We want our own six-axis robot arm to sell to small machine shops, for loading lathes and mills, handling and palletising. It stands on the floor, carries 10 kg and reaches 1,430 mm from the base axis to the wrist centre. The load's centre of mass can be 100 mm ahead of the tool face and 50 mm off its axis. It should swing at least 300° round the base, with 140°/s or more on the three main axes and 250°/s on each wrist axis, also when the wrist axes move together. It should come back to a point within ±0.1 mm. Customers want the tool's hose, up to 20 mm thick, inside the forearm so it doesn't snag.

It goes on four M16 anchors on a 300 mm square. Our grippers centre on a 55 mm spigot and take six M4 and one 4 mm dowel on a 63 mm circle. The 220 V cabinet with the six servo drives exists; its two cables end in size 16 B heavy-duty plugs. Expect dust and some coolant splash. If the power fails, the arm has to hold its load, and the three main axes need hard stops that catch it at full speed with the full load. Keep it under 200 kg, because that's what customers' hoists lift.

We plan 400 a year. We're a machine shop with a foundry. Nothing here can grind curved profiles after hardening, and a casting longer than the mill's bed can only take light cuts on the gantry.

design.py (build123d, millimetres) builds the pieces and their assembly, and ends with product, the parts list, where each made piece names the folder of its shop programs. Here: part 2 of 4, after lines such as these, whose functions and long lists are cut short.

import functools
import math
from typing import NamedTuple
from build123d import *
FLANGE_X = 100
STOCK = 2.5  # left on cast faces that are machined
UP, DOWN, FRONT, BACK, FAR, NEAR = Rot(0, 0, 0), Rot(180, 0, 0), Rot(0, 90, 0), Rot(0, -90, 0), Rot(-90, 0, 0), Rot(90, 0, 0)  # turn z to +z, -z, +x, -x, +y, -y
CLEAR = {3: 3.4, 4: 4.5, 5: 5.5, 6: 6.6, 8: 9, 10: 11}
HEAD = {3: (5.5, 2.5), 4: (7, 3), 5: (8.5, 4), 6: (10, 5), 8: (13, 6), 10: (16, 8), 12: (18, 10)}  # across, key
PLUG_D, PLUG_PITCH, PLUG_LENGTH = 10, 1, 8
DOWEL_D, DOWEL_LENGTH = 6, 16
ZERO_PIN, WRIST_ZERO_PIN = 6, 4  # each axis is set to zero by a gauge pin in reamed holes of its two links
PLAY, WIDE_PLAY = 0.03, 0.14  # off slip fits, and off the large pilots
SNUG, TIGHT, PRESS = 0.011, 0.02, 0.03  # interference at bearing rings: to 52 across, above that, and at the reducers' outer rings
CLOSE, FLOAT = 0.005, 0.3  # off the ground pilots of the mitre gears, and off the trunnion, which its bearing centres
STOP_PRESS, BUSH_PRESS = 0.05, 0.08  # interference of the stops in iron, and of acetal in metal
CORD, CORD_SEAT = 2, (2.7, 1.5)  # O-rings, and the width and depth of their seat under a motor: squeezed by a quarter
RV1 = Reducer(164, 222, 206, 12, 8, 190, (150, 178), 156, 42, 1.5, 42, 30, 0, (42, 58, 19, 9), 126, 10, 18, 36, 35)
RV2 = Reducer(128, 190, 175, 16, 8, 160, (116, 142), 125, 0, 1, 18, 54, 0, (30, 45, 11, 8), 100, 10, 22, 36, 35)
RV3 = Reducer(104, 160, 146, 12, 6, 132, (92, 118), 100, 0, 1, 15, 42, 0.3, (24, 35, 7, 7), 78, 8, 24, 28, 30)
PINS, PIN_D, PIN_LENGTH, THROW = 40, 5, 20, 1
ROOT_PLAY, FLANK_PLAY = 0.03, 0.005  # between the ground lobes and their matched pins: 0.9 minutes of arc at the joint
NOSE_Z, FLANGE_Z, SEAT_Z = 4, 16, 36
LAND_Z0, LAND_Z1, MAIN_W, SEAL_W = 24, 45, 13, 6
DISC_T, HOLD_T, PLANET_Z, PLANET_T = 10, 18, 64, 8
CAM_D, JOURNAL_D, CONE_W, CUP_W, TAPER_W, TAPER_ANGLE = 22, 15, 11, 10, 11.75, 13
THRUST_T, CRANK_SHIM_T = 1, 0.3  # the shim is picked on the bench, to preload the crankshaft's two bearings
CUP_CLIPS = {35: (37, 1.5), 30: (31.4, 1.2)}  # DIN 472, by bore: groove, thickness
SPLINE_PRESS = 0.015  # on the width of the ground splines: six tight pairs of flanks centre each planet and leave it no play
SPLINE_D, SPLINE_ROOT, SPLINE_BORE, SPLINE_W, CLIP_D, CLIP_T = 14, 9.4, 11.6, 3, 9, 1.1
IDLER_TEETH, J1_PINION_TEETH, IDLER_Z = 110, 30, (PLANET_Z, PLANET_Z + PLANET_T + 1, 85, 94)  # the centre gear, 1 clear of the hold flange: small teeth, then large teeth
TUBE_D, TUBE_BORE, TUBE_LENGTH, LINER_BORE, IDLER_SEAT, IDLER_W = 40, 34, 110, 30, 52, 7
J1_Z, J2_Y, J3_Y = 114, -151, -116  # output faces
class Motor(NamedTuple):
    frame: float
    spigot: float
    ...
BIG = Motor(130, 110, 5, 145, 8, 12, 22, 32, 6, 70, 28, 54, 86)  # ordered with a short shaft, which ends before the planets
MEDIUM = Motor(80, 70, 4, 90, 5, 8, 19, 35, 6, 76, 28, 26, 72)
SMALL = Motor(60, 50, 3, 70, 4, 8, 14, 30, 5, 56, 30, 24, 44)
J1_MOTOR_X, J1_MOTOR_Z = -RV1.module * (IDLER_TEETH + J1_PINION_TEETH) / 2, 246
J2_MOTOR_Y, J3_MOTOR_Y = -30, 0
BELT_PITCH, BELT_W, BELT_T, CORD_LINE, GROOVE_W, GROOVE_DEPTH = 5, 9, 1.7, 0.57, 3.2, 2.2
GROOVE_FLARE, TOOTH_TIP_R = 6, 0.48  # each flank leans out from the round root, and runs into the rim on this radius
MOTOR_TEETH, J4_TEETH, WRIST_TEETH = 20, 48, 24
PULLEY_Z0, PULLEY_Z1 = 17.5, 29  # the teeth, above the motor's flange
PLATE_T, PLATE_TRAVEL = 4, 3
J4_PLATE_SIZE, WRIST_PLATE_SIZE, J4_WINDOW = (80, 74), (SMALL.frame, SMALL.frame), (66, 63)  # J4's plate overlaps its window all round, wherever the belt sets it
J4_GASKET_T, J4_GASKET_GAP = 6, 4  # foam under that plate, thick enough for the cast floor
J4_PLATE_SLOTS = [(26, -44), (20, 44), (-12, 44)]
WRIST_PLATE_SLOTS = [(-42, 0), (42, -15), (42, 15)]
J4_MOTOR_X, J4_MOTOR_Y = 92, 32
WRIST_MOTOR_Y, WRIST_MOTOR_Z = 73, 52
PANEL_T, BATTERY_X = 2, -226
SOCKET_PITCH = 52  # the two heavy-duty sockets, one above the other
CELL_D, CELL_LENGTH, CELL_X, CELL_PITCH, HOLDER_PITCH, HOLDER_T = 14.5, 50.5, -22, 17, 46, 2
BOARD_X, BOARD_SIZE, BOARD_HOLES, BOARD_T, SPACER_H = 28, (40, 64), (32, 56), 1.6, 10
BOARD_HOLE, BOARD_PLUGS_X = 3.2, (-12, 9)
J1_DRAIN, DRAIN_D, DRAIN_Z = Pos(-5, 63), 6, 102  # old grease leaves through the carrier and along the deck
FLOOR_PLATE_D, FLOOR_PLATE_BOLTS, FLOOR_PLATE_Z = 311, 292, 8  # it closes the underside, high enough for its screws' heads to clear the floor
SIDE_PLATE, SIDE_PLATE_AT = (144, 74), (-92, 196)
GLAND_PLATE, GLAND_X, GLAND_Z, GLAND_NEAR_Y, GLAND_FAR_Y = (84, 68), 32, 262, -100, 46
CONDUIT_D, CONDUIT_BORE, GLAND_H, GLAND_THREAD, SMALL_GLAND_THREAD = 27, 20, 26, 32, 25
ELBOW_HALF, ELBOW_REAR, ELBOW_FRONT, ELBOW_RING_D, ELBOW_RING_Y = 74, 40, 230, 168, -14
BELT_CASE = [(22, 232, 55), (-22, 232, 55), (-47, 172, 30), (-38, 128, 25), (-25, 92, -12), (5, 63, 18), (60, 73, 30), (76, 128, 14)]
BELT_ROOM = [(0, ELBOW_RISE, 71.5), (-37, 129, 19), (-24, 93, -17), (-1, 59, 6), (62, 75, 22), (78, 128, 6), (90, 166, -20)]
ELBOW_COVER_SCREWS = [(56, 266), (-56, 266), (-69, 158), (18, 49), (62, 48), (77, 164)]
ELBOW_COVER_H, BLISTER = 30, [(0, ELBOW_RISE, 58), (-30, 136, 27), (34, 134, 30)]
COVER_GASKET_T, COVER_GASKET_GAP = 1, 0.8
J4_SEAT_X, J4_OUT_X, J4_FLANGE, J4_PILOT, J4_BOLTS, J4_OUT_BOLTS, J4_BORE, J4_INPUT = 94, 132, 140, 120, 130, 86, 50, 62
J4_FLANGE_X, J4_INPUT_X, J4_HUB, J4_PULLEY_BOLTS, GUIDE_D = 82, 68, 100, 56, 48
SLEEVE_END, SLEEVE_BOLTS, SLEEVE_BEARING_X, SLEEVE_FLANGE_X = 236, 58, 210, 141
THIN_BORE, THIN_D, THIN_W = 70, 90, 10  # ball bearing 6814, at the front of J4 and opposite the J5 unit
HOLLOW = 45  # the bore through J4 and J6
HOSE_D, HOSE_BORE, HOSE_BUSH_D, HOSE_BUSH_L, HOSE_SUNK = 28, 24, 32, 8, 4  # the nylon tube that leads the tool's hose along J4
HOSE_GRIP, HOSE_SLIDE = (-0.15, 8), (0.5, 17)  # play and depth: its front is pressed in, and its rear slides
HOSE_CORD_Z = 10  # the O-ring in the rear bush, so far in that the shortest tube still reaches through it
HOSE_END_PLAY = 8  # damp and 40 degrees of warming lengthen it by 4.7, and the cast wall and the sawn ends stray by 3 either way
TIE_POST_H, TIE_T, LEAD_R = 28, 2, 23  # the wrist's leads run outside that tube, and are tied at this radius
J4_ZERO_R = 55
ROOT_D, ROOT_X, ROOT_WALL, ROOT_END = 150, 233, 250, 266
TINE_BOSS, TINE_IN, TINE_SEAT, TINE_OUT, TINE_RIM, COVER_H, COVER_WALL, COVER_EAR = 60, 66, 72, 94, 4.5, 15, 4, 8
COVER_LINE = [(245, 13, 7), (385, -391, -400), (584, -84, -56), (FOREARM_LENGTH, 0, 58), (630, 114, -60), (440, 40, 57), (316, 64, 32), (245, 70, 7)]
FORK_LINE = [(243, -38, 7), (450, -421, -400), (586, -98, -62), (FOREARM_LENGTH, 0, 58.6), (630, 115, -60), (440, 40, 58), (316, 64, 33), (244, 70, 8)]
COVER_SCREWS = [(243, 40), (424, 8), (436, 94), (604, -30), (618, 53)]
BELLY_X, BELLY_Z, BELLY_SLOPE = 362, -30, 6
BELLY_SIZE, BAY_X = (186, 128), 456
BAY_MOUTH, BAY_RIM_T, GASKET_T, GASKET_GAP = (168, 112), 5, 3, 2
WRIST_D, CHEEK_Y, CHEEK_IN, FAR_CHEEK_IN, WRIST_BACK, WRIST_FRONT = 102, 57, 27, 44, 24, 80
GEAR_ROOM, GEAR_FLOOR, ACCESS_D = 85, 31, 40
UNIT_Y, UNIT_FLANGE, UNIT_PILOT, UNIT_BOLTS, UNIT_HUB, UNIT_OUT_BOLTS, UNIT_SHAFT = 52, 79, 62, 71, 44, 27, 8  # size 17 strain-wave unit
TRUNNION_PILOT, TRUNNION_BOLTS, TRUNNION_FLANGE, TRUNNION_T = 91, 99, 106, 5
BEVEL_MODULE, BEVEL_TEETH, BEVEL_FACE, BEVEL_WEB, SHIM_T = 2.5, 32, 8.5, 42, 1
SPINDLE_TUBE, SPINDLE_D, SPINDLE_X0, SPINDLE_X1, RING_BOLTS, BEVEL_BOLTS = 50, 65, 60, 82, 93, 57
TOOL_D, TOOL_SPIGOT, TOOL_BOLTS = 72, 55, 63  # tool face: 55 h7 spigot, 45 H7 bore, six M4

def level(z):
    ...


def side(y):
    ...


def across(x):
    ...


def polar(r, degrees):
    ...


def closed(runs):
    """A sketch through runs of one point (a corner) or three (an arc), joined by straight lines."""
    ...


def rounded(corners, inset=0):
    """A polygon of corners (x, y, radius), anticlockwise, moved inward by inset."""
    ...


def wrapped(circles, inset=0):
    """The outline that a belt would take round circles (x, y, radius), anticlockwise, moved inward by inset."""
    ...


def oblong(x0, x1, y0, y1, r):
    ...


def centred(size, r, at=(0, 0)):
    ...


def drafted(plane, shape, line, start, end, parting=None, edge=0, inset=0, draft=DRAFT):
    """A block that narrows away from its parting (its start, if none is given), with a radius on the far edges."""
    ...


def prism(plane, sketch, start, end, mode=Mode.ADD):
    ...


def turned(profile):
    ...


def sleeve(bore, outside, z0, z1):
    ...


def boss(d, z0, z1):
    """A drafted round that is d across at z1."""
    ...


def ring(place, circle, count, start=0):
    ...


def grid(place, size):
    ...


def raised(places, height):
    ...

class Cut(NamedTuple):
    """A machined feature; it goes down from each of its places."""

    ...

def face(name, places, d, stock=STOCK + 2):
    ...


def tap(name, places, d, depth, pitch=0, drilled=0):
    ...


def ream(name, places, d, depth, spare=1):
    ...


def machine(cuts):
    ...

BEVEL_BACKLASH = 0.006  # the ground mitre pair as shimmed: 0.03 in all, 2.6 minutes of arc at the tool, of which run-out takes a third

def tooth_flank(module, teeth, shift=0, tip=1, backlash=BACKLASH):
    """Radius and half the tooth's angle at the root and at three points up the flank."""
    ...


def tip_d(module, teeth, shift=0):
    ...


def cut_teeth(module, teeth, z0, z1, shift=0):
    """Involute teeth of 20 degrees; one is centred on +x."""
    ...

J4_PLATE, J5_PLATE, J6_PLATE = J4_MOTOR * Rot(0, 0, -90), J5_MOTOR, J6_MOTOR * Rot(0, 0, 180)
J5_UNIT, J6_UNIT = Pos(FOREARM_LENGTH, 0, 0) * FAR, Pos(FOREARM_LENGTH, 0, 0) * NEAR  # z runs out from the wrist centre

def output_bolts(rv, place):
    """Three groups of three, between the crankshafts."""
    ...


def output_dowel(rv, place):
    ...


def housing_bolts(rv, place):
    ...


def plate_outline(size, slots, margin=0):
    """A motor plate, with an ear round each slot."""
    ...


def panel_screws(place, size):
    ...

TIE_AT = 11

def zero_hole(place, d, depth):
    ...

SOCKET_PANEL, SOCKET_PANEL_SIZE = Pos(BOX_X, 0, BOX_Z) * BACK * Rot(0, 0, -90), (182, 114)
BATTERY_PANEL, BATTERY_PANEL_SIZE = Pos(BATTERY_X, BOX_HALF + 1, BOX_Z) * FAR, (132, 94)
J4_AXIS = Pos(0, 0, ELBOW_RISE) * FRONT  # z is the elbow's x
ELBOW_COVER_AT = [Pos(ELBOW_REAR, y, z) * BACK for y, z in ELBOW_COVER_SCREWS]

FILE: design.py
def make_elbow_cover():
    with BuildPart() as cover:
        add(elbow_cover_casting())
        machine(ELBOW_COVER_CUTS)
    return cover.part


HOSE_INLET = J4_AXIS * Pos(0, 0, ELBOW_REAR - ELBOW_COVER_H + HOSE_BUSH_L)
ELBOW_COVER_CUTS = [
    face("joint face", [Pos(ELBOW_REAR, 10, 162) * FRONT], 290),
    Cut("drill", "screw holes", [place * DOWN for place in ELBOW_COVER_AT], CLEAR[4], 8),
    face("hose bush face", [HOSE_INLET], HOSE_BUSH_D + 12),
    Cut("seat", "hose bush seat", [HOSE_INLET], HOSE_BUSH_D, HOSE_BUSH_L + 0.5),
]


@functools.cache
def elbow_cover_casting():
    """A plate with a blister, in which the wrist's leads are plugged in and turn along J4."""
    with BuildPart() as cover:
        add(drafted(across, wrapped, BELT_CASE, ELBOW_REAR + 1.5, ELBOW_REAR - COVER_WALL, edge=1))
        add(drafted(across, wrapped, BLISTER, ELBOW_REAR - 2, ELBOW_REAR - ELBOW_COVER_H, edge=10, draft=0.12))
        add(drafted(across, wrapped, BLISTER, ELBOW_REAR + 2, ELBOW_REAR - ELBOW_COVER_H + COVER_WALL, edge=6, inset=COVER_WALL, draft=0.12), mode=Mode.SUBTRACT)
        add(HOSE_INLET * turned([(20, -5), (HOSE_BUSH_D + 10, -5), (HOSE_BUSH_D + 8, 2), (HOSE_BUSH_D - 3, 2)]))
    return cover.part


def cover_gasket_flat():
    with BuildSketch() as flat:
        add(wrapped(BELT_CASE))
        add(wrapped(BELT_ROOM), mode=Mode.SUBTRACT)
        with Locations(*ELBOW_COVER_SCREWS):
            Circle(CLEAR[4] / 2, mode=Mode.SUBTRACT)
    return flat.sketch


def make_elbow_cover_gasket():  # drawn free; the cover squeezes it by a fifth
    return plate(cover_gasket_flat(), COVER_GASKET_T)


# ======== Forearm
BELLY = Pos(BELLY_X, 0, BELLY_Z) * Rot(0, -BELLY_SLOPE, 0) * DOWN
ROOT = Pos(ROOT_X, 0, 0) * BACK
HOSE_OUTLET = Pos(BAY_X - HOSE_BUSH_L, 0, 0) * BACK
WRIST_PLATES_AT = [[plate * Pos(slot) for slot in WRIST_PLATE_SLOTS] for plate in (J5_PLATE, J6_PLATE)]
COVERS_AT = [[Pos(x, way * TINE_OUT, z) * turn for x, z in COVER_SCREWS] for way, turn in ((1, FAR), (-1, NEAR))]


def tine_cuts(unit, plate_at, cover_at, pilot, circle):
    seat = unit * Pos(0, 0, TINE_SEAT)
    return [
        face("cover face", [unit * Pos(-186, 0, TINE_OUT)], 540),
        tap("cover threads", cover_at, 4, 11),
        Cut("recess", "unit face", [unit * Pos(0, 0, TINE_OUT)], TRUNNION_FLANGE + 1.5, TINE_OUT - TINE_SEAT),
        Cut("seat", "unit bore", [seat], pilot, TINE_SEAT - TINE_BOSS + 1),
        tap("unit threads", ring(seat, circle, 8, 22.5), 4, 14),
        face("motor plate seats", plate_at, 16),
        tap("motor plate threads", plate_at, 4, 15),
    ]


FOREARM_CUTS = [
    *tine_cuts(J5_UNIT, WRIST_PLATES_AT[0], COVERS_AT[0], UNIT_PILOT, UNIT_BOLTS),
    *tine_cuts(J6_UNIT, WRIST_PLATES_AT[1], COVERS_AT[1], TRUNNION_PILOT, TRUNNION_BOLTS),
    face("root face", [ROOT], 170),
    Cut("seat", "sleeve pilot", [ROOT], THIN_BORE, SLEEVE_END - ROOT_X),
    Cut("drill", "root screw holes", ring(Pos(SLEEVE_END, 0, 0) * BACK, SLEEVE_BOLTS, 8, 22.5), CLEAR[6], ROOT_WALL - SLEEVE_END + 1),
    zero_hole(Pos(ROOT_X, 0, -J4_ZERO_R) * BACK, ZERO_PIN, ROOT_END - ROOT_X + 1),
    zero_hole(J5_UNIT * Pos(-UNIT_BOLTS / 2, 0, TINE_SEAT), WRIST_ZERO_PIN, TINE_SEAT - TINE_BOSS + 1),
    tap("belly plate threads", panel_screws(BELLY, BELLY_SIZE), 4, 14),
]
FOREARM_HOLES = [ream("hose bush seat", [HOSE_OUTLET], HOSE_BUSH_D, HOSE_BUSH_L + 1)]


def belly_z(x):
    return BELLY_Z + (x - BELLY_X) * math.tan(math.radians(BELLY_SLOPE))


@functools.cache
def forearm_skin():
    with BuildPart() as skin:
        loft([side(0) * wrapped(FORK_LINE, -1.4), side(TINE_IN + 3) * wrapped(FORK_LINE), side(TINE_OUT - 2) * wrapped(COVER_LINE, -0.1), side(TINE_OUT + STOCK) * wrapped(COVER_LINE)], ruled=True)
        add(drafted(side, wrapped, COVER_LINE, TINE_OUT + 4, TINE_IN + 5, inset=TINE_RIM), mode=Mode.SUBTRACT)  # the belt's tray
        add(J5_UNIT * boss(TRUNNION_FLANGE + 3, TINE_IN + 1, TINE_SEAT + 2))
        for place in COVERS_AT[0]:
            add(place * boss(10, TINE_IN + 0.5 - TINE_OUT, STOCK))
        mirror(about=Plane.XZ)
        for place in WRIST_PLATES_AT[0] + WRIST_PLATES_AT[1]:
            add(place * boss(13, -4, 1.5))
        add(FRONT * turned([(0, ROOT_X - STOCK), (ROOT_D, ROOT_X - STOCK), (ROOT_D, 246), (ROOT_D - 22, ROOT_END, 3), (0, ROOT_END)]))
        prism(side, rounded([(BELLY_X - 20, belly_z(BELLY_X - 20), 0), (BAY_X, belly_z(BAY_X), 0), (BAY_X, 0, 0)]), -TINE_IN, TINE_IN)  # the keel under the bay
    return skin.part


@functools.cache
def forearm_room():
    """The gap between the tines, and the motor bay above the belly plate."""
    with BuildPart() as room:
        prism(side, rounded([(ROOT_END - 1, -90, 0), (760, -90, 0), (760, 120, 0), (BAY_X, 120, 0), (BAY_X, belly_z(BAY_X), 0), (ROOT_END - 1, belly_z(ROOT_END), 0)]), -TINE_IN, TINE_IN)
        front = BAY_X - HOSE_BUSH_L
        prism(side, rounded([(ROOT_WALL, belly_z(ROOT_WALL) + BAY_RIM_T, 2), (front, belly_z(front) + BAY_RIM_T, 0), (front, 92, 10), (304, 90, 20), (ROOT_WALL, 74, 8)]), -TINE_IN, TINE_IN)
        add(BELLY * drafted(level, rounded, centred(BAY_MOUTH, 6), -BAY_RIM_T - 1, 1, draft=0))
        add(FRONT * sleeve(0, HOLLOW, ROOT_X - 10, ROOT_WALL + 2))
        add(HOSE_OUTLET * sleeve(0, HOSE_BUSH_D + 4, 0, 10))
        for unit, d in ((J5_UNIT, UNIT_BOLTS + 12), (J6_UNIT, TRUNNION_BOLTS + 8)):
            add(unit * turned([(0, TINE_BOSS), (d, TINE_BOSS), (d + 7, TINE_IN + 0.5), (0, TINE_IN + 0.5)]), mode=Mode.SUBTRACT)
        add(J5_UNIT * turned([(96, TINE_IN + 0.5), (102, TINE_IN - 3), (111, TINE_IN - 3), (116, TINE_IN + 0.5)]), mode=Mode.SUBTRACT)  # the bead round the far tine's end
        for unit, plate, pilot in ((J5_UNIT, J5_PLATE, UNIT_PILOT), (J6_UNIT, J6_PLATE, TRUNNION_PILOT)):
            add(unit * sleeve(0, pilot - 2 * STOCK, 50, TINE_SEAT + 3))
            add(plate * drafted(level, rounded, centred((66, 62), 4), -10, 0, draft=0))
        for place in WRIST_PLATES_AT[0] + WRIST_PLATES_AT[1]:
            add(place * boss(12, -6, -12), mode=Mode.SUBTRACT)
        for place in panel_screws(BELLY, BELLY_SIZE):
            add(place * drafted(level, rounded, centred((14, 24), 6), 0, -12, draft=0), mode=Mode.SUBTRACT)
        for place in FOREARM_TIES:
            root = ROOT_WALL - 2 - place.position.X
            add(place * turned([(0, root), (FINGER_D, root), (FINGER_D, TIE_AT + 6, 1), (0, TIE_AT + 6)]), mode=Mode.SUBTRACT)
    return room.part


FINGER_D = 7
FOREARM_TIES = [Pos(ROOT_WALL + reach, 0, way * (LEAD_R + FINGER_D / 2)) * FRONT for way, reach in ((1, 4), (-1, 28))]  # the cast fingers that the wrist's leads are tied to


def make_forearm():
    with BuildPart() as forearm:
        add(forearm_skin())
        add(forearm_room(), mode=Mode.SUBTRACT)
        machine(FOREARM_CUTS + FOREARM_HOLES)
    return forearm.part


def cover_cuts(unit, places):
    return [
        face("joint face", [unit * Pos(-186, 0, TINE_OUT) * DOWN], 540),
        Cut("drill", "screw holes", [place * DOWN for place in places], CLEAR[4], COVER_EAR + 2),
        face("screw seats", raised(places, COVER_EAR), 8.5, COVER_H - COVER_EAR + 1),
    ]


FAR_COVER_CUTS, NEAR_COVER_CUTS = cover_cuts(J5_UNIT, COVERS_AT[0]), cover_cuts(J6_UNIT, COVERS_AT[1])


@functools.cache
def cover_casting():
    top = TINE_OUT + COVER_H
    with BuildPart() as cover:
        loft([side(y) * wrapped(COVER_LINE, inset) for y, inset in ((TINE_OUT - 1.5, 0), (top - 8, 0.4), (top - 2.5, 2.4), (top, 6.4))], ruled=True)
        loft([side(y) * wrapped(COVER_LINE, inset) for y, inset in ((TINE_OUT - 2, COVER_WALL), (top - 6, COVER_WALL + 0.4), (top - COVER_WALL, 6.4))], ruled=True, mode=Mode.SUBTRACT)
        for place in COVERS_AT[0]:
            add(place * boss(10, -1.5, COVER_EAR + 1))
        with BuildPart():  # pillars close the screws' notches toward the inside
            for place in COVERS_AT[0]:
                add(place * boss(14, COVER_H - 3, -1.4))
            prism(side, wrapped(COVER_LINE, 3), TINE_OUT - 2, top, Mode.INTERSECT)
    return cover.part


def make_far_cover():
    with BuildPart() as cover:
        add(cover_casting())
        machine(FAR_COVER_CUTS)
    return cover.part


def make_near_cover():
    with BuildPart() as cover:
        add(cover_casting())
        mirror(about=Plane.XZ, mode=Mode.REPLACE)
        machine(NEAR_COVER_CUTS)
    return cover.part


# ======== Wrist housing
WRIST_FACE, NEAR_CHEEK, FAR_CHEEK = Pos(WRIST_FRONT, 0, 0) * FRONT, Pos(0, -CHEEK_Y, 0) * NEAR, Pos(0, CHEEK_Y, 0) * FAR
WRIST_PORT = [Pos(50, 0, -WRIST_D / 2) * DOWN]
WRIST_CUTS = [
    face("front face", [WRIST_FACE], WRIST_D + 10),
    Cut("seat", "J6 bearing bore", [WRIST_FACE], GEAR_ROOM, WRIST_FRONT - GEAR_FLOOR),
    Cut("seat", "spindle seal bore", [Pos(GEAR_FLOOR, 0, 0) * FRONT], SPINDLE_TUBE + 8, 4),
    Cut("recess", "spindle hole", [Pos(GEAR_FLOOR - 4, 0, 0) * FRONT], SPINDLE_TUBE + 2, 4),
    tap("J6 bearing threads", ring(WRIST_FACE, RING_BOLTS, 8, 22.5), 3, 9),
    face("near cheek face", [NEAR_CHEEK], 150),
    Cut("seat", "trunnion bearing bore", [NEAR_CHEEK], THIN_D - TIGHT, THIN_W),
    Cut("recess", "gear room", raised([NEAR_CHEEK], -THIN_W), GEAR_ROOM, CHEEK_Y - THIN_W - GEAR_FLOOR),
    Cut("seat", "cap bore", [Pos(0, -GEAR_FLOOR, 0) * NEAR], ACCESS_D, 5),
    face("far cheek face", [FAR_CHEEK], 150),
    Cut("seat", "J5 unit pilot", [FAR_CHEEK], UNIT_HUB, CHEEK_Y - UNIT_Y),
    Cut("drill", "J5 screw holes", ring(Pos(0, UNIT_Y, 0) * FAR, UNIT_OUT_BOLTS, 6), CLEAR[5], UNIT_Y - FAR_CHEEK_IN + 1),
    zero_hole(Pos(-UNIT_BOLTS / 2, CHEEK_Y - 2, 0) * FAR, WRIST_ZERO_PIN, CHEEK_Y - FAR_CHEEK_IN),
    tap("grease port", WRIST_PORT, PLUG_D, PLUG_LENGTH + 3, PLUG_PITCH, 14),
    zero_hole(Pos(WRIST_FRONT - 8, 0, -WRIST_D / 2) * DOWN, WRIST_ZERO_PIN, 5),  # J6's gauge reaches here from the tool's dowel hole
]


@functools.cache
def wrist_skin():
    with BuildPart() as skin:
        add(FRONT * turned([(0, WRIST_BACK), (WRIST_D, WRIST_BACK, 4), (WRIST_D, WRIST_FRONT + 2), (0, WRIST_FRONT + 2)]))
        add(NEAR * turned([(0, CHEEK_IN), (WRIST_D - 6, CHEEK_IN, 3), (WRIST_D - 3, CHEEK_Y + 2), (0, CHEEK_Y + 2)]))
        add(drafted(side, wrapped, [(0, 0, 42), (42, 0, 24)], 36, CHEEK_Y - 2, edge=3, draft=0))
        prism(side, rounded(oblong(-50, WRIST_BACK, -50, 50, 0)), 0, FAR_CHEEK_IN, Mode.SUBTRACT)
        add(FAR * sleeve(0, 64, FAR_CHEEK_IN + 2, CHEEK_Y + 2))
    return skin.part


@functools.cache
def wrist_room():
    with BuildPart() as room:
        add(FRONT * turned([(0, 18), (SPINDLE_TUBE - 4, 18), (SPINDLE_TUBE - 4, GEAR_FLOOR + 2), (GEAR_ROOM - 4, GEAR_FLOOR + 2), (GEAR_ROOM - 4, 90), (0, 90)]))
        add(NEAR * turned([(0, 22), (ACCESS_D - 4, 22), (ACCESS_D - 4, GEAR_FLOOR + 2), (GEAR_ROOM - 5, GEAR_FLOOR + 2), (GEAR_ROOM - 5, 66), (0, 66)]))
    return room.part


def make_wrist():
    with BuildPart() as wrist:
        add(wrist_skin())
        add(wrist_room(), mode=Mode.SUBTRACT)
        machine(WRIST_CUTS)
    return wrist.part


# ======== RV reducers
# Lobes and pin beds are form-ground after hardening, which no machine here does: pin housing, discs and pins come as a matched cycloid set
# Carrier and hold flange are lined up by plugs in their rough crank seats and screwed together, and the three dowel holes are drilled and reamed through both.
# Dowelled, they have their crank seats and both main seats ground in one holding, and stay a numbered pair.
# The crank seats run through the hold flange for that; they stand within 0.005 of their place, where lobes and cages leave 0.015
MAIN_Z = (LAND_Z0 - MAIN_W, LAND_Z1)
DISC_Z = (LAND_Z0 + 0.4, LAND_Z1 - 0.4 - DISC_T)
CUP_SEAT = THRUST_T + TAPER_W
HOUSING_END, HOLD_TOP, PLANET_TOP = LAND_Z1 + MAIN_W, LAND_Z1 + HOLD_T, PLANET_Z + PLANET_T
CUP_CLIP_Z = LAND_Z1 + CUP_SEAT + CRANK_SHIM_T
CORD_Z = 42  # the O-ring on the housing's pilot
POST_GRIP = 7.5  # of the hold flange, under its screws


def housing_profile(rv):
    pilot, seat, land, groove = rv.pilot - WIDE_PLAY, rv.bearing[1] - PRESS, rv.land, rv.groove
    return [(seat, NOSE_Z, 0.5), (rv.pilot, NOSE_Z, 1), (rv.pilot, FLANGE_Z), (rv.flange, FLANGE_Z, 1), (rv.flange, SEAT_Z, 0.5), (pilot, SEAT_Z),
            (pilot, CORD_Z - 1.4), (groove, CORD_Z - 1.4), (groove, CORD_Z + 1.4), (pilot, CORD_Z + 1.4),
            (pilot, HOUSING_END, 1), (seat, HOUSING_END, 0.5), (seat, LAND_Z1), (land, LAND_Z1), (land, LAND_Z0), (seat, LAND_Z0)]


def make_pin_housing(rv):
    """It comes with its graded pins greased into their beds; they are drawn with it, as a bearing's rollers are with its ring"""
    with BuildPart() as housing:
        add(turned(housing_profile(rv)))
        machine([Cut("drill", "bolt holes", housing_bolts(rv, Pos(0, 0, SEAT_Z)), CLEAR[rv.bolt], SEAT_Z - FLANGE_Z + 1)])
        with Locations(*ring(Pos(0, 0, (LAND_Z0 + LAND_Z1) / 2), rv.pin_circle, PINS)):
            Cylinder(PIN_D / 2, PIN_LENGTH)
    return housing.part


def post_outlines(rv, margin=0):
    dowel, radius, spread, corner = rv.post
    return [Rot(0, 0, angle) * wrapped([(dowel, 0, corner), (radius, -spread, corner), (radius, spread, corner)], -margin) for angle in (60, 180, 300)]


def post_screws(rv, place):
    return [place * Rot(0, 0, angle) * Pos(rv.post[1], way * rv.post[2]) for angle in (60, 180, 300) for way in (-1, 1)]


def post_dowels(rv, place):
    return ring(place, 2 * rv.post[0], 3, 60)


def crank_seats(rv, place, depth):
    return Cut("seat", "crank bearing seats", ring(place, rv.crank_circle, 3), rv.cup - TIGHT, depth)


def carrier_profile(rv):
    bore = [(rv.bore, LAND_Z1), (rv.bore, 3), (rv.bore + 7, 3), (rv.bore + 7, 0, 0.5)] if rv.bore else [(0, LAND_Z1), (0, 0)]
    seat = rv.bearing[0] + TIGHT
    return [(rv.hub - WIDE_PLAY, 0, 0.5), (rv.hub - WIDE_PLAY, 3), (rv.hub, NOSE_Z), (rv.hub, MAIN_Z[0]), (seat, MAIN_Z[0]), (seat, LAND_Z0, 0.4), (rv.bearing[0] - 1.8, LAND_Z0), (rv.bearing[0] - 1.8, LAND_Z1), *bore]


def carrier_cuts(rv):
    return [
        *([Cut("drill", "fixture holes", ring(Pos(0, 0, LAND_Z1), 102, 3, 60), CLEAR[5], LAND_Z1 + 1)] if rv.bore else []),  # through the posts; the hold flange shuts them
        tap("output threads", output_bolts(rv, DOWN), rv.out_bolt, 15),
        ream("output dowel hole", [place * DOWN for place in output_dowel(rv, UP)], DOWEL_D, DOWEL_LENGTH / 2),
        *([Cut("drill", "grease drain", [J1_DRAIN * DOWN], DRAIN_D, LAND_Z0 + 1)] if rv.bore else []),
        crank_seats(rv, Pos(0, 0, LAND_Z0), CUP_SEAT),
        Cut("recess", "bearing reliefs", ring(Pos(0, 0, LAND_Z0 - CUP_SEAT), rv.crank_circle, 3), rv.cup - 7, 1.5),
        tap("post threads", post_screws(rv, Pos(0, 0, LAND_Z1)), rv.bolt, 15),
        ream("post dowel holes", post_dowels(rv, Pos(0, 0, LAND_Z1)), DOWEL_D, DOWEL_LENGTH / 2, spare=0),  # a bottoming reamer, through the hold flange
    ]


def make_carrier(rv):
    with BuildPart() as carrier:
        add(turned(carrier_profile(rv)))
        split(bisect_by=level(LAND_Z0), keep=Keep.BOTTOM)
        for post in post_outlines(rv):
            prism(level, post, LAND_Z0, LAND_Z1)
        machine(carrier_cuts(rv))
    return carrier.part


def hold_flange_profile(rv):
    bore = rv.bore + 3 if rv.bore else tip_d(rv.module, rv.sun) + 4
    return [(bore, LAND_Z1, 0.5), (rv.bearing[0] + TIGHT, LAND_Z1, 0.5), (rv.bearing[0] + TIGHT, HOUSING_END), (rv.hub - 1, HOUSING_END), (rv.hub - 1, HOLD_TOP, 0.5), (bore, HOLD_TOP, 0.5)]


def hold_flange_cuts(rv):
    under, (groove, clip) = Pos(0, 0, LAND_Z1) * DOWN, CUP_CLIPS[rv.cup]
    return [
        *([Cut("drill", "grease ways", ring(under, 126, 3, 90), CLEAR[6], HOLD_T + 1)] if rv.bore else []),
        Cut("drill", "screw holes", post_screws(rv, under), CLEAR[rv.bolt], HOLD_T + 1),
        crank_seats(rv, Pos(0, 0, HOLD_TOP), HOLD_T + 0.5),
        Cut("groove", "circlip grooves", ring(Pos(0, 0, CUP_CLIP_Z + clip), rv.crank_circle, 3), groove, clip + 0.1),
        Cut("recess", "counterbores", post_screws(rv, Pos(0, 0, HOLD_TOP)), HEAD[rv.bolt][0] + 1, HOLD_T - POST_GRIP),
        ream("dowel holes", post_dowels(rv, Pos(0, 0, HOLD_TOP)), DOWEL_D, HOLD_T + 1),
    ]


def make_hold_flange(rv):
    with BuildPart() as flange:
        add(turned(hold_flange_profile(rv)))
        machine(hold_flange_cuts(rv))
    return flange.part


def lobe(rv):
    """Three-point arcs along one lobe, root to root. The lobes lie a quarter pitch off the holes, so that the second disc is the first turned over."""
    points, half = [], (0, 0.015, 0.03, 0.045, 0.06, 0.08, 0.1, 0.13, 0.16, 0.23, 0.3)
    shift = (ROOT_PLAY - FLANK_PLAY) / (1 - math.sqrt(1 - (2 * THROW * PINS / rv.pin_circle) ** 2))  # relieves tips and roots more than the flanks that drive
    for share in (*half, 0.5, *(1 - share for share in half[::-1])):
        t = (360 * share - 90) / (PINS - 1)
        pin, throw = polar(rv.pin_circle / 2 - shift, t), polar(THROW, PINS * t + 90)
        points.append(pin - throw - (pin - throw * PINS).normalized() * (PIN_D / 2 + ROOT_PLAY - shift))
    return [points[k:k + 3] for k in range(0, len(points) - 1, 2)]


def disc_bore(rv):
    return rv.bore + 5 if rv.bore else 20


WINDOW_PLAY = THROW + 0.5


def make_cycloid_disc(rv):
    arcs = [Edge.make_three_point_arc(*arc) for arc in lobe(rv)]
    rim = Wire([arc.rotate(Axis.Z, 360 * k / (PINS - 1)) for k in range(PINS - 1) for arc in arcs])
    with BuildPart() as disc:
        prism(level, Face(rim), 0, DISC_T)
        Hole(disc_bore(rv) / 2)
        with PolarLocations(rv.crank_circle / 2, 3):
            Hole(rv.cage / 2)  # the rollers run in the disc's own bore
        for window in post_outlines(rv, WINDOW_PLAY):
            prism(level, window, 0, DISC_T, Mode.SUBTRACT)
    return disc.part


CAM_Z = (LAND_Z0 + 0.4, (LAND_Z0 + LAND_Z1) / 2, LAND_Z1 - 0.4)
CRANK_END = PLANET_TOP + 3
CRANK_START = LAND_Z0 - THRUST_T - CONE_W
CRANK_JOURNAL = JOURNAL_D + SNUG  # m5; each cone clamps a thrust washer to its shoulder, and the washers keep the cages on the cams
CRANK_PROFILE = [
    (0, CRANK_START), (CRANK_JOURNAL, CRANK_START, 0.5), (CRANK_JOURNAL, LAND_Z0), (18, LAND_Z0), (18, CAM_Z[0]), (CAM_D + 3, CAM_Z[0]),
    (CAM_D + 3, CAM_Z[2]), (18, CAM_Z[2]), (18, LAND_Z1), (CRANK_JOURNAL, LAND_Z1), (CRANK_JOURNAL, PLANET_Z), (SPLINE_D, PLANET_Z), (SPLINE_D, PLANET_TOP),
    (CLIP_D, PLANET_TOP), (CLIP_D, PLANET_TOP + CLIP_T + 0.05), (SPLINE_D, PLANET_TOP + CLIP_T + 0.05), (SPLINE_D, CRANK_END, 0.5), (0, CRANK_END)]


def spline(root, tip, width, r=0):
    """Six straight-sided splines."""
    low, high = (math.sqrt(d * d - width * width) / 2 for d in (root, tip))
    corners = [(low, -width / 2, r), (high, -width / 2, 0), (high, width / 2, 0), (low, width / 2, r)]
    return [(*tuple(Vector(x, y).rotate(Axis.Z, 60 * k))[:2], radius) for k in range(6) for x, y, radius in corners]


SHAFT_SPLINE = spline(SPLINE_ROOT, SPLINE_D + 2, SPLINE_W + SPLINE_PRESS, 1.1)


def make_crankshaft():
    with BuildPart() as crank:
        add(turned(CRANK_PROFILE))
        for way, z0, z1 in ((1, *CAM_Z[:2]), (-1, *CAM_Z[1:])):
            add(Pos(way * THROW, 0) * sleeve(CAM_D, CAM_D + 8, z0, z1), mode=Mode.SUBTRACT)
        with BuildSketch(level(PLANET_Z)):
            Circle(SPLINE_D)
            add(rounded(SHAFT_SPLINE), mode=Mode.SUBTRACT)
        extrude(amount=CRANK_END - PLANET_Z, mode=Mode.SUBTRACT)
    return crank.part


HUB_SPLINE = spline(SPLINE_BORE - 0.1, SPLINE_D + 1.1, SPLINE_W)

def planet_profile(rv):
    tip = tip_d(rv.module, rv.planet, -rv.shift)
    return [(SPLINE_BORE, 0), (tip, 0, 0.3), (tip, PLANET_T, 0.3), (SPLINE_BORE, PLANET_T)]


def make_planet(rv):
    with BuildPart() as planet:
        add(turned(planet_profile(rv)))
        cut_teeth(rv.module, rv.planet, 0, PLANET_T, -rv.shift)
        prism(level, rounded(HUB_SPLINE), 0, PLANET_T, Mode.SUBTRACT)
    return planet.part


class Pinion(NamedTuple):
    motor: Motor
    module: float
    teeth: int
    shift: float
    end: float  # from the motor's flange
    width: float


J1_PINION = Pinion(BIG, RV1.module, J1_PINION_TEETH, 0, J1_MOTOR_Z - J1_Z - IDLER_Z[2] + 1, 11)
J2_PINION = Pinion(BIG, RV2.module, RV2.sun, RV2.shift, J2_MOTOR_Y - J2_Y - PLANET_Z + 1, 10)
J3_PINION = Pinion(MEDIUM, RV3.module, RV3.sun, RV3.shift, J3_MOTOR_Y - J3_Y - PLANET_Z + 1, 10)
HUB_Z = 7  # where pinions and pulleys begin


def pinion_profile(p):
    shaft, hub, tip, floor = p.motor.shaft, p.motor.shaft + 14, tip_d(p.module, p.teeth, p.shift), p.motor.shaft_length
    neck, relief = tip - 4.7 * p.module, shaft + p.motor.key + 1
    waist = [(hub, floor + 5, 1), (neck, floor + 5), (neck, p.end - p.width)] if neck < hub else [(hub, p.end - p.width)]
    return [(shaft, HUB_Z, 0.5), (hub, HUB_Z, 0.5), *waist, (tip, p.end - p.width), (tip, p.end, 0.6), (CLEAR[5], p.end), (CLEAR[5], floor), (relief, floor), (relief, floor - 3), (shaft, floor - 3)]


def keyway_top(motor):
    return (motor.shaft + motor.key) / 2 - 0.2  # DIN 6885


def cut_keyway(motor, z0, z1):
    prism(level, rounded(oblong(0, keyway_top(motor), -motor.key / 2, motor.key / 2, 0)), z0, z1, Mode.SUBTRACT)


def make_pinion(p):
    with BuildPart() as pinion:
        add(turned(pinion_profile(p)))
        cut_teeth(p.module, p.teeth, p.end - p.width, p.end, p.shift)
        cut_keyway(p.motor, HUB_Z, p.motor.shaft_length - 2)
    return pinion.part


IDLER_BORE, TUBE_SEAT = IDLER_SEAT - SNUG, TUBE_D + SNUG
IDLER_PROFILE = [
    (IDLER_BORE, IDLER_Z[0], 0.5), (tip_d(RV1.module, RV1.sun), IDLER_Z[0], 0.6), (tip_d(RV1.module, RV1.sun), IDLER_Z[1]), (58.5, IDLER_Z[1]), (58.5, IDLER_Z[2]),
    (tip_d(RV1.module, IDLER_TEETH), IDLER_Z[2], 0.3), (tip_d(RV1.module, IDLER_TEETH), IDLER_Z[3], 0.6), (IDLER_BORE, IDLER_Z[3], 0.5),
    (IDLER_BORE, IDLER_Z[3] - IDLER_W), (48, IDLER_Z[3] - IDLER_W), (48, IDLER_Z[0] + IDLER_W), (IDLER_BORE, IDLER_Z[0] + IDLER_W)]


def make_centre_gear():
    with BuildPart() as gear:
        add(turned(IDLER_PROFILE))
        cut_teeth(RV1.module, RV1.sun, *IDLER_Z[:2])
        cut_teeth(RV1.module, IDLER_TEETH, *IDLER_Z[2:])
    return gear.part


TUBE_CLIP = (37.5, 1.75)  # DIN 471 for a 40 shaft: groove, thickness
CABLE_TUBE_PROFILE = [
    (TUBE_BORE, 0, 1.5), (RV1.bore + 6, 0, 0.5), (RV1.bore + 6, 3), (RV1.bore + 0.05, 3), (RV1.bore + 0.05, LAND_Z0), (RV1.bore - 0.2, LAND_Z0 + 1), (RV1.bore - 0.2, IDLER_Z[0]),
    (TUBE_SEAT, IDLER_Z[0]), (TUBE_SEAT, IDLER_Z[3]), (TUBE_CLIP[0], IDLER_Z[3]), (TUBE_CLIP[0], IDLER_Z[3] + 1.85), (TUBE_SEAT, IDLER_Z[3] + 1.85), (TUBE_SEAT, TUBE_LENGTH, 1), (TUBE_BORE, TUBE_LENGTH, 1)]


def make_cable_tube():
    return turned(CABLE_TUBE_PROFILE)


LINER_LENGTH = TUBE_LENGTH / 2 - 0.2
LINER_PROFILE = [(LINER_BORE, -LINER_LENGTH, 0.3), (TUBE_BORE + BUSH_PRESS, -LINER_LENGTH, 0.5), (TUBE_BORE + BUSH_PRESS, 0), (TUBE_D - 2, 0), (TUBE_D - 2, 2, 0.5), (LINER_BORE, 2, 1.5)]


def make_tube_liner():  # one from each end; they keep the twisting harness off the steel
    return turned(LINER_PROFILE)


# ======== Belt drives
def pulley_d(teeth):
    return round(teeth * BELT_PITCH / math.pi - 2 * CORD_LINE, 2)


def groove_arcs(teeth, away=0):
    """An HTD 5M groove on +x, or a line that far off its wall: tip, root and tip arc, with straight flanks between them."""
    rim, r = pulley_d(teeth) / 2, GROOVE_W / 2
    root, flank = Vector(rim - GROOVE_DEPTH + r, 0), polar(1, GROOVE_FLARE)
    foot = root + polar(r + TOOTH_TIP_R, 90 + GROOVE_FLARE)
    tip = foot + flank * (math.sqrt((rim - TOOTH_TIP_R) ** 2 - foot.cross(flank).length ** 2) - foot.dot(flank))
    start, end = math.degrees(math.atan2(tip.Y, tip.X)), GROOVE_FLARE - 90
    corner = [tip + polar(TOOTH_TIP_R + away, angle) for angle in (start, (start + end) / 2, end)]
    return [corner, [root + polar(r - away, angle) for angle in (180 + end, 180, 180 - end)], [Vector(p.X, -p.Y) for p in corner[::-1]]]


def cut_grooves(teeth, z0, z1):
    arcs = groove_arcs(teeth)
    groove = closed([*arcs, [arcs[-1][-1] * 1.1], [arcs[0][0] * 1.1]])
    with BuildSketch() as grooves:
        with PolarLocations(0, teeth):
            add(groove)
    prism(level, grooves.sketch, z0, z1, Mode.SUBTRACT)


RIM_T = 2  # each pulley has one rim, on opposite sides of the belt
MOTOR_PULLEY_PROFILE = [
    (SMALL.shaft, HUB_Z, 0.5), (28, HUB_Z, 0.5), (28, PULLEY_Z0 - RIM_T), (pulley_d(MOTOR_TEETH) + 5, PULLEY_Z0 - RIM_T), (pulley_d(MOTOR_TEETH) + 5, PULLEY_Z0),
    (pulley_d(MOTOR_TEETH), PULLEY_Z0), (pulley_d(MOTOR_TEETH), PULLEY_Z1, 0.3), (SMALL.shaft, PULLEY_Z1, 0.5)]
MOTOR_PULLEY_CUTS = [tap("set screw thread", [Pos(14, 0, HUB_Z + 4.5) * FRONT], 4, 7)]


def make_motor_pulley():
    with BuildPart() as pulley:
        add(turned(MOTOR_PULLEY_PROFILE))
        cut_grooves(MOTOR_TEETH, PULLEY_Z0, PULLEY_Z1)
        cut_keyway(SMALL, HUB_Z, PULLEY_Z1)
        machine(MOTOR_PULLEY_CUTS)
    return pulley.part


UNIT_END, UNIT_FLAT = 82.5, 3.5  # the input shaft's shoulder, and its flat from the axis
WRIST_PULLEY_Z = (WRIST_MOTOR_Y + PULLEY_Z0, WRIST_MOTOR_Y + PULLEY_Z1)
WRIST_PULLEY_PROFILE = [
    (UNIT_SHAFT, UNIT_END, 0.3), (22, UNIT_END, 0.5), (22, WRIST_PULLEY_Z[0]), (pulley_d(WRIST_TEETH), WRIST_PULLEY_Z[0], 0.3), (pulley_d(WRIST_TEETH), WRIST_PULLEY_Z[1]),
    (pulley_d(WRIST_TEETH) + 5, WRIST_PULLEY_Z[1]), (pulley_d(WRIST_TEETH) + 5, WRIST_PULLEY_Z[1] + RIM_T), (UNIT_SHAFT, WRIST_PULLEY_Z[1] + RIM_T, 0.3)]
WRIST_PULLEY_CUTS = [tap("set screw thread", [Pos(11, 0, UNIT_END + 4) * FRONT], 4, 9.5)]


def make_wrist_pulley():
    with BuildPart() as pulley:
        add(turned(WRIST_PULLEY_PROFILE))
        cut_grooves(WRIST_TEETH, *WRIST_PULLEY_Z)
        machine(WRIST_PULLEY_CUTS)
    return pulley.part


J4_PULLEY_X = (J4_MOTOR_X - PULLEY_Z1, J4_MOTOR_X - PULLEY_Z0)
J4_PULLEY_PROFILE = [
    (J4_BORE, J4_PULLEY_X[0] - RIM_T), (pulley_d(J4_TEETH) + 5, J4_PULLEY_X[0] - RIM_T), (pulley_d(J4_TEETH) + 5, J4_PULLEY_X[0]), (pulley_d(J4_TEETH), J4_PULLEY_X[0]),
    (pulley_d(J4_TEETH), J4_PULLEY_X[1], 0.3), (J4_INPUT, J4_PULLEY_X[1], 0.5), (J4_INPUT, J4_INPUT_X), (J4_BORE, J4_INPUT_X)]
J4_PULLEY_CUTS = [Cut("drill", "screw holes", ring(Pos(0, 0, J4_INPUT_X), J4_PULLEY_BOLTS, 6), CLEAR[3], 8)]


def make_j4_pulley():
    with BuildPart() as pulley:
        add(turned(J4_PULLEY_PROFILE))
        cut_grooves(J4_TEETH, *J4_PULLEY_X)
        machine(J4_PULLEY_CUTS)
    return pulley.part


PLATE_CUTS = [tap("motor threads", ring(Pos(0, 0, PLATE_T), SMALL.bolt_circle, 4, 45), SMALL.bolt, PLATE_T + 2)]


def motor_plate_flat(size, slots):
    with BuildSketch() as flat:
        add(plate_outline(size, slots))
        Circle(SMALL.spigot / 2 + 0.15, mode=Mode.SUBTRACT)
        with Locations(*slots):
            SlotOverall(CLEAR[4] + PLATE_TRAVEL, CLEAR[4], mode=Mode.SUBTRACT)
    return flat.sketch


def plate(flat, thickness, cuts=()):
    with BuildPart() as part:
        extrude(flat, thickness, dir=(0, 0, 1))
        machine(cuts)
    return part.part


def make_j4_motor_plate():
    return plate(motor_plate_flat(J4_PLATE_SIZE, J4_PLATE_SLOTS), PLATE_T, PLATE_CUTS)


def make_wrist_motor_plate():
    return plate(motor_plate_flat(WRIST_PLATE_SIZE, WRIST_PLATE_SLOTS), PLATE_T, PLATE_CUTS)


def j4_gasket_flat():
    with BuildSketch() as flat:
        RectangleRounded(*J4_PLATE_SIZE, 5)
        RectangleRounded(SMALL.frame, SMALL.frame, 5, mode=Mode.SUBTRACT)
    return flat.sketch


def make_j4_motor_gasket():  # drawn free; it hugs the motor's flange, and the plate squeezes it by a third
    return plate(j4_gasket_flat(), J4_GASKET_T)


# ======== J4 output
THIN_SEAT = THIN_BORE + TIGHT
SLEEVE_PROFILE = [
    (J4_HUB, J4_OUT_X - 3, 0.5), (J4_HUB + 8, J4_OUT_X - 3, 0.5), (J4_HUB + 8, SLEEVE_FLANGE_X, 0.5), (THIN_BORE + 4, SLEEVE_FLANGE_X), (THIN_BORE + 4, SLEEVE_BEARING_X),
    (THIN_SEAT, SLEEVE_BEARING_X), (THIN_SEAT, ELBOW_FRONT), (THIN_BORE - WIDE_PLAY, ELBOW_FRONT + 1), (THIN_BORE - WIDE_PLAY, SLEEVE_END, 0.8),
    (HOLLOW, SLEEVE_END, 0.5), (HOLLOW, J4_OUT_X + 2), (GUIDE_D + 7, J4_OUT_X + 2), (GUIDE_D + 7, J4_OUT_X), (J4_HUB, J4_OUT_X)]
SLEEVE_SCREWS = ring(Pos(0, 0, J4_OUT_X) * DOWN, J4_OUT_BOLTS, 8)
SLEEVE_CUTS = [Cut("drill", "flange holes", SLEEVE_SCREWS, CLEAR[6], 10), tap("forearm threads", ring(Pos(0, 0, SLEEVE_END), SLEEVE_BOLTS, 8, 22.5), 6, 14)]


def make_output_sleeve():
    with BuildPart() as part:
        add(turned(SLEEVE_PROFILE))
        machine(SLEEVE_CUTS)
    return part.part


GUIDE_PROFILE = [(HOLLOW, 57, 0.5), (GUIDE_D - 0.1, 57, 0.4), (GUIDE_D - 0.1, J4_OUT_X), (GUIDE_D + 6, J4_OUT_X), (GUIDE_D + 6, J4_OUT_X + 2), (HOLLOW, J4_OUT_X + 2)]


def make_guide_tube():
    return turned(GUIDE_PROFILE)


HOSE_LENGTH = round(HOSE_OUTLET.position.X - HOSE_INLET.position.X + COVER_GASKET_GAP + 2 * HOSE_SUNK - HOSE_END_PLAY)


def hose_bush_profile(play, depth, groove=()):
    collar = depth - HOSE_SUNK
    return [
        (HOSE_BORE, -HOSE_BUSH_L, 1.5), (HOSE_BUSH_D + BUSH_PRESS, -HOSE_BUSH_L, 0.5), (HOSE_BUSH_D + BUSH_PRESS, 0), (HOSE_BUSH_D + 2, 0), (HOSE_BUSH_D + 2, collar, 0.8),
        (HOSE_D + play, collar, 1), *groove, (HOSE_D + play, -HOSE_SUNK), (HOSE_BORE, -HOSE_SUNK)]


def make_hose_bush():  # in the elbow cover; the tube turns and slides in it
    bore, floor = HOSE_D + HOSE_SLIDE[0], HOSE_D + 1.6 * CORD  # the tube squeezes the O-ring by a fifth
    top, bottom = HOSE_CORD_Z + 1.4, HOSE_CORD_Z - 1.4
    return turned(hose_bush_profile(*HOSE_SLIDE, [(bore, top), (floor, top), (floor, bottom), (bore, bottom)]))


def make_hose_socket():  # in the bay's front wall; it grips the tube
    return turned(hose_bush_profile(*HOSE_GRIP))


def make_hose_tube():
    return turned([(HOSE_BORE, 0), (HOSE_D, 0), (HOSE_D, HOSE_LENGTH, 1), (HOSE_BORE, HOSE_LENGTH)])  # the rear end is bevelled, to enter the O-ring


BUSH_D, WRIST_BRANCH_D, EYE_SLOT = 16, 7.8, 10
TIE_POSTS = [polar(J4_BOLTS / 2, angle) for angle in (105, 255)]
TIE_EYE = Pos(76, -34)  # grips the wrist's leads beside the belt: they go in sideways through its slot, plugs and all, and the split bush closes round them
TIE_RING, TAB_W, TAB_LENGTH = (31, 40), 8, 10


def tie_bar_flat(tip):
    """A ring round the hose tube, with two tabs that reach in to that radius."""
    with BuildSketch() as flat:
        with Locations((TIE_POSTS[0].X, 0)):
            SlotCenterToCenter(2 * TIE_POSTS[0].Y, 9.5, rotation=90)
        add(wrapped([(0, 0, 10), (*tuple(TIE_EYE.position)[:2], 7)]))
        Circle(TIE_RING[1])
        Circle(TIE_RING[0], mode=Mode.SUBTRACT)
        Rectangle(sum(TIE_RING), TAB_W)
        Rectangle(2 * tip, TAB_W, mode=Mode.SUBTRACT)
        with Locations(TIE_EYE):
            Circle(BUSH_D - 1)
            Circle(BUSH_D / 2, mode=Mode.SUBTRACT)
            Rectangle(EYE_SLOT, BUSH_D, align=(Align.CENTER, Align.MIN), mode=Mode.SUBTRACT)
        with Locations(*TIE_POSTS):
            Circle(CLEAR[4] / 2, mode=Mode.SUBTRACT)
    return flat.sketch


def make_tie_bar():
    root, end = LEAD_R + 2 * TIE_T, -TIE_T - TAB_LENGTH
    bend = lambda r: [Vector(root, -TIE_T) + polar(r, angle) for angle in (90, 135, 180)]
    tab = closed([bend(2 * TIE_T), [Vector(LEAD_R, end)], [Vector(LEAD_R + TIE_T, end)], bend(TIE_T)[::-1]])
    with BuildPart() as bar:
        prism(side, tab, -TAB_W / 2, TAB_W / 2)
        mirror(about=Plane.YZ)
        prism(level, tie_bar_flat(root), 0, TIE_T)
    return bar.part


# ======== J6: trunnion, mitre gears and tool flange
# Both wheels are located from the wrist housing: the trunnion's bearing seats on the shoulder in the near cheek, the trunnion floats in the tine until it is screwed down,
# and its shim is ground to the gap that is then measured under its flange, so the fork's width and the J5 unit don't count
TRUNNION_Y = TINE_SEAT + SHIM_T
TRUNNION_PROFILE = [
    (UNIT_PILOT, CHEEK_Y - THIN_W, 0.5), (THIN_SEAT, CHEEK_Y - THIN_W, 0.5), (THIN_SEAT, CHEEK_Y), (THIN_BORE + 4, CHEEK_Y), (THIN_BORE + 4, TINE_BOSS - 1),
    (TRUNNION_PILOT - FLOAT, TINE_BOSS - 1, 0.8), (TRUNNION_PILOT - FLOAT, TRUNNION_Y), (TRUNNION_FLANGE, TRUNNION_Y), (TRUNNION_FLANGE, TRUNNION_Y + TRUNNION_T),
    (UNIT_FLANGE + 2, TRUNNION_Y + TRUNNION_T, 0.5), (UNIT_FLANGE + 2, TINE_SEAT), (UNIT_PILOT, TINE_SEAT, 0.5)]
TRUNNION_SCREWS = ring(Pos(0, 0, TRUNNION_Y + TRUNNION_T), TRUNNION_BOLTS, 8, 22.5)
TRUNNION_CUTS = [Cut("drill", "flange holes", TRUNNION_SCREWS, CLEAR[4], TRUNNION_T + 1), tap("unit threads", ring(Pos(0, 0, TINE_SEAT), UNIT_BOLTS, 8, 22.5), 4, 8)]


def make_trunnion():
    with BuildPart() as part:
        add(turned(TRUNNION_PROFILE))
        machine(TRUNNION_CUTS)
    return part.part


CONE = BEVEL_MODULE * BEVEL_TEETH / math.sqrt(2)  # from the wrist centre to the teeth's heel
TOE = 1 - BEVEL_FACE / CONE


def on_cone(share, height, sideways=0):
    """A point on a mitre gear: its height over the pitch cone and its way across, both as at the heel."""
    return Vector((CONE + height) / math.sqrt(2), sideways, (CONE - height) / math.sqrt(2)) * share


def bevel_gap():
    """Height and half width of a tooth gap at the heel, from the root up."""
    teeth = BEVEL_TEETH * math.sqrt(2)
    points = [polar(r, 180 / teeth - angle) for r, angle in tooth_flank(BEVEL_MODULE, teeth, 0, 1.2, BEVEL_BACKLASH)]
    return [(p.X - CONE, p.Y) for p in points]


def bevel_profile(hub):
    rim = [(round(2 * p.X, 2), round(p.Z, 2)) for p in (on_cone(TOE, -3.8), on_cone(TOE, BEVEL_MODULE), on_cone(1, BEVEL_MODULE), on_cone(1, -4.8))]
    return [(rim[0][0], BEVEL_WEB), *rim, (rim[-1][0], hub[0][1]), *hub]


DRIVING_BEVEL_PROFILE = bevel_profile([(UNIT_HUB + 8, 46), (UNIT_HUB + 8, UNIT_Y + 3, 0.5), (UNIT_HUB, UNIT_Y + 3, 0.5), (UNIT_HUB, UNIT_Y - SHIM_T), (16, UNIT_Y - SHIM_T), (16, BEVEL_WEB)])
DRIVEN_BEVEL_PROFILE = bevel_profile([(SPINDLE_TUBE, SPINDLE_X0 - SHIM_T, 0.5), (SPINDLE_TUBE, BEVEL_WEB)])
DRIVING_BEVEL_CUTS = [Cut("drill", "screw holes", ring(Pos(0, 0, BEVEL_WEB) * DOWN, UNIT_OUT_BOLTS, 6), CLEAR[5], UNIT_Y - BEVEL_WEB + 1)]
DRIVEN_BEVEL_CUTS = [Cut("drill", "screw holes", ring(Pos(0, 0, BEVEL_WEB) * DOWN, BEVEL_BOLTS, 8), CLEAR[3], SPINDLE_X0 - BEVEL_WEB)]


def mitre_gear(profile, cuts):
    left, right = ([Vector(way * w, h) for h, w in bevel_gap()] for way in (1, -1))
    section = Plane(on_cone(1, 0), x_dir=(0, -1, 0), z_dir=on_cone(1, 0)) * closed([left[:1], left[1:], right[:0:-1], right[:1]]).face()
    gap = Solid.make_loft([section.outer_wire().scale(share, about=(0, 0, 0)) for share in (TOE - 0.02, 1.02)], ruled=True)
    with BuildPart() as gear:
        add(turned(profile))
        with PolarLocations(0, BEVEL_TEETH):
            add(gap, mode=Mode.SUBTRACT)
        machine(cuts)
    return gear.part


def make_driving_bevel():
    return mitre_gear(DRIVING_BEVEL_PROFILE, DRIVING_BEVEL_CUTS)


def make_driven_bevel():
    return mitre_gear(DRIVEN_BEVEL_PROFILE, DRIVEN_BEVEL_CUTS)


# Wrist and J6 drive are first put together on the bench with setting shims; backlash and contact pattern are read over a whole turn, and both wheels' shims are ground to suit that wrist
TRUNNION_SHIM = (TRUNNION_FLANGE, TRUNNION_PILOT, TRUNNION_BOLTS, 8, 4)
DRIVEN_SHIM = (TOOL_D, SPINDLE_TUBE + 0.4, BEVEL_BOLTS, 8, 3)
DRIVING_SHIM = (UNIT_HUB - 1, 16, UNIT_OUT_BOLTS, 6, 5)


def shim_flat(outside, bore, circle, count, screw):
    with BuildSketch() as flat:
        Circle(outside / 2)
        Circle(bore / 2, mode=Mode.SUBTRACT)
        with PolarLocations(circle / 2, count):
            Circle(CLEAR[screw] / 2, mode=Mode.SUBTRACT)
    return flat.sketch


def make_bevel_shim():
    return plate(shim_flat(*DRIVEN_SHIM), SHIM_T)


def make_driving_shim():
    return plate(shim_flat(*DRIVING_SHIM), SHIM_T)


def make_trunnion_shim():
    return plate(shim_flat(*TRUNNION_SHIM), SHIM_T)


SPINDLE_SHOULDER = SPINDLE_X0 + 0.2  # short of the bearing's face, so that the gear's screws clamp the ring
TOOL_FLANGE_PROFILE = [
    (HOLLOW, WRIST_BACK + 1, 0.5), (SPINDLE_TUBE - CLOSE, WRIST_BACK + 1, 0.8), (SPINDLE_TUBE - CLOSE, SPINDLE_SHOULDER), (SPINDLE_D, SPINDLE_SHOULDER, 0.5), (SPINDLE_D, SPINDLE_X1),
    (TOOL_D, SPINDLE_X1), (TOOL_D, FLANGE_X - 3, 0.5), (TOOL_SPIGOT, FLANGE_X - 3), (TOOL_SPIGOT, FLANGE_X, 0.5), (HOLLOW, FLANGE_X, 0.5)]
TOOL_FLANGE_CUTS = [
    tap("tool threads", ring(Pos(0, 0, FLANGE_X - 3), TOOL_BOLTS, 6, 30), 4, 10),
    ream("tool dowel hole", [Pos(TOOL_BOLTS / 2, 0, FLANGE_X - 3)], 4, 6),
    tap("gear threads", ring(Pos(0, 0, SPINDLE_SHOULDER) * DOWN, BEVEL_BOLTS, 8), 3, 8.5),
]


def make_tool_flange():
    with BuildPart() as part:
        add(turned(TOOL_FLANGE_PROFILE))
        machine(TOOL_FLANGE_CUTS)
    return part.part


# ======== Sheet pieces and the battery board
def panel_flat(size, screw, r=5):
    with BuildSketch() as flat:
        RectangleRounded(*size, r)
        with Locations(*panel_screws(UP, size)):
            Circle(CLEAR[screw] / 2, mode=Mode.SUBTRACT)
    return flat.sketch


def make_side_plate():
    return plate(panel_flat(SIDE_PLATE, 5), PANEL_T)


def floor_plate_flat():
    with BuildSketch() as flat:
        Circle(FLOOR_PLATE_D / 2)
        with PolarLocations(FLOOR_PLATE_BOLTS / 2, 4, 45):
            Circle(CLEAR[4] / 2, mode=Mode.SUBTRACT)
    return flat.sketch


def make_floor_plate():
    return plate(floor_plate_flat(), PANEL_T)


def make_belly_plate():
    return plate(panel_flat(BELLY_SIZE, 4), PANEL_T)


def gasket_flat():
    with BuildSketch() as flat:
        add(panel_flat(BELLY_SIZE, 4))
        RectangleRounded(*BAY_MOUTH, 22, mode=Mode.SUBTRACT)
    return flat.sketch


def make_belly_gasket():  # drawn free; the plate squeezes it by a third
    return plate(gasket_flat(), GASKET_T)


GLAND_PLATE_CUTS = [tap("gland thread", [Pos(0, 0, PLATE_T)], GLAND_THREAD, PLATE_T + 3.5, 1.5, PLATE_T + 1)]


def make_gland_plate():
    with BuildPart() as part:
        extrude(panel_flat(GLAND_PLATE, 5), PLATE_T)
        Hole(GLAND_THREAD / 2)
    return part.part


SOCKET_HOLES, SOCKET_WINDOW = (32, 103), (35, 86)  # bulkhead housing, size 16 B
SOCKETS = [Pos(0, way * SOCKET_PITCH / 2, PLATE_T) * Rot(0, 0, 90) for way in (1, -1)]
PANEL_EARTH = Pos(66, 0) * DOWN  # its seat is masked against the powder
SOCKET_PANEL_CUTS = [tap("socket threads", [p for socket in SOCKETS for p in grid(socket, SOCKET_HOLES)], 4, PLATE_T + 2), tap("earth thread", [PANEL_EARTH], 4, PLATE_T + 2)]


def socket_panel_flat():
    with BuildSketch() as flat:
        add(panel_flat(SOCKET_PANEL_SIZE, 5))
        with GridLocations(1, SOCKET_PITCH, 1, 2):
            RectangleRounded(*SOCKET_WINDOW, 2, rotation=90, mode=Mode.SUBTRACT)
    return flat.sketch


def make_socket_panel():
    return plate(socket_panel_flat(), PLATE_T, SOCKET_PANEL_CUTS)


HOLDER_AT = ring(Pos(CELL_X, 0, 0) * DOWN, HOLDER_PITCH, 2, 90)
SPACERS_AT = grid(Pos(BOARD_X, 0, PLATE_T) * DOWN, BOARD_HOLES)
BATTERY_PANEL_CUTS = [tap("holder threads", HOLDER_AT, 3, PLATE_T + 1.5)]
SPACER_D = 4.2


def battery_panel_flat():
    with BuildSketch() as flat:
        add(panel_flat(BATTERY_PANEL_SIZE, 5))
        with Locations(*grid(Pos(BOARD_X, 0), BOARD_HOLES)):
            Circle(SPACER_D / 2, mode=Mode.SUBTRACT)
    return flat.sketch


def make_battery_panel():
    return plate(battery_panel_flat(), PLATE_T, BATTERY_PANEL_CUTS)


def make_battery_board():  # two cells, each through a diode and a resistor, keep the six encoders' turn counts
    with BuildPart() as board:
        with BuildSketch():
            Rectangle(*BOARD_SIZE)
            with GridLocations(*BOARD_HOLES, 2, 2):
                Circle(BOARD_HOLE / 2, mode=Mode.SUBTRACT)
        extrude(amount=BOARD_T)
    return board.part


# ======== Bought parts
@functools.cache
def make_screw(d, length):
    head, key = HEAD[d]
    with BuildPart() as screw:
        add(turned([(0, -length), (d, -length, min(0.12 * d, 0.6)), (d, 0), (head, 0), (head, d, 0.1 * d), (0, d)]))
        with BuildSketch(level(d)):
            RegularPolygon(key / 2, 6, major_radius=False)
        extrude(amount=-0.55 * d, mode=Mode.SUBTRACT)
    return screw.part


def make_headless(d, length, key):
    with BuildPart() as screw:
        add(turned([(0, -length), (d, -length, 0.48), (d, 0), (0, 0)]))
        with BuildSketch():
            RegularPolygon(key / 2, 6, major_radius=False)
        extrude(amount=-0.4 * length, mode=Mode.SUBTRACT)
    return screw.part


def make_pin(d, length):
    return turned([(0, 0), (d, 0, 0.4), (d, length, 0.4), (0, length)])


def make_bearing(bore, outside, width):
    """Inner and outer ring; the balls are drawn with the outer one, as a ridge that runs in the inner one's groove"""
    split_d, ridge = bore + 0.36 * (outside - bore), 0.12 * (outside - bore)
    track = [(split_d, 0), (split_d, width / 2 - ridge / 2), (split_d - ridge, width / 2), (split_d, width / 2 + ridge / 2), (split_d, width)]
    return turned([(bore, 0, 0.3), *track, (bore, width, 0.3)]), turned([(outside, 0, 0.3), *[(d + 0.08, z) for d, z in track], (outside, width, 0.3)])
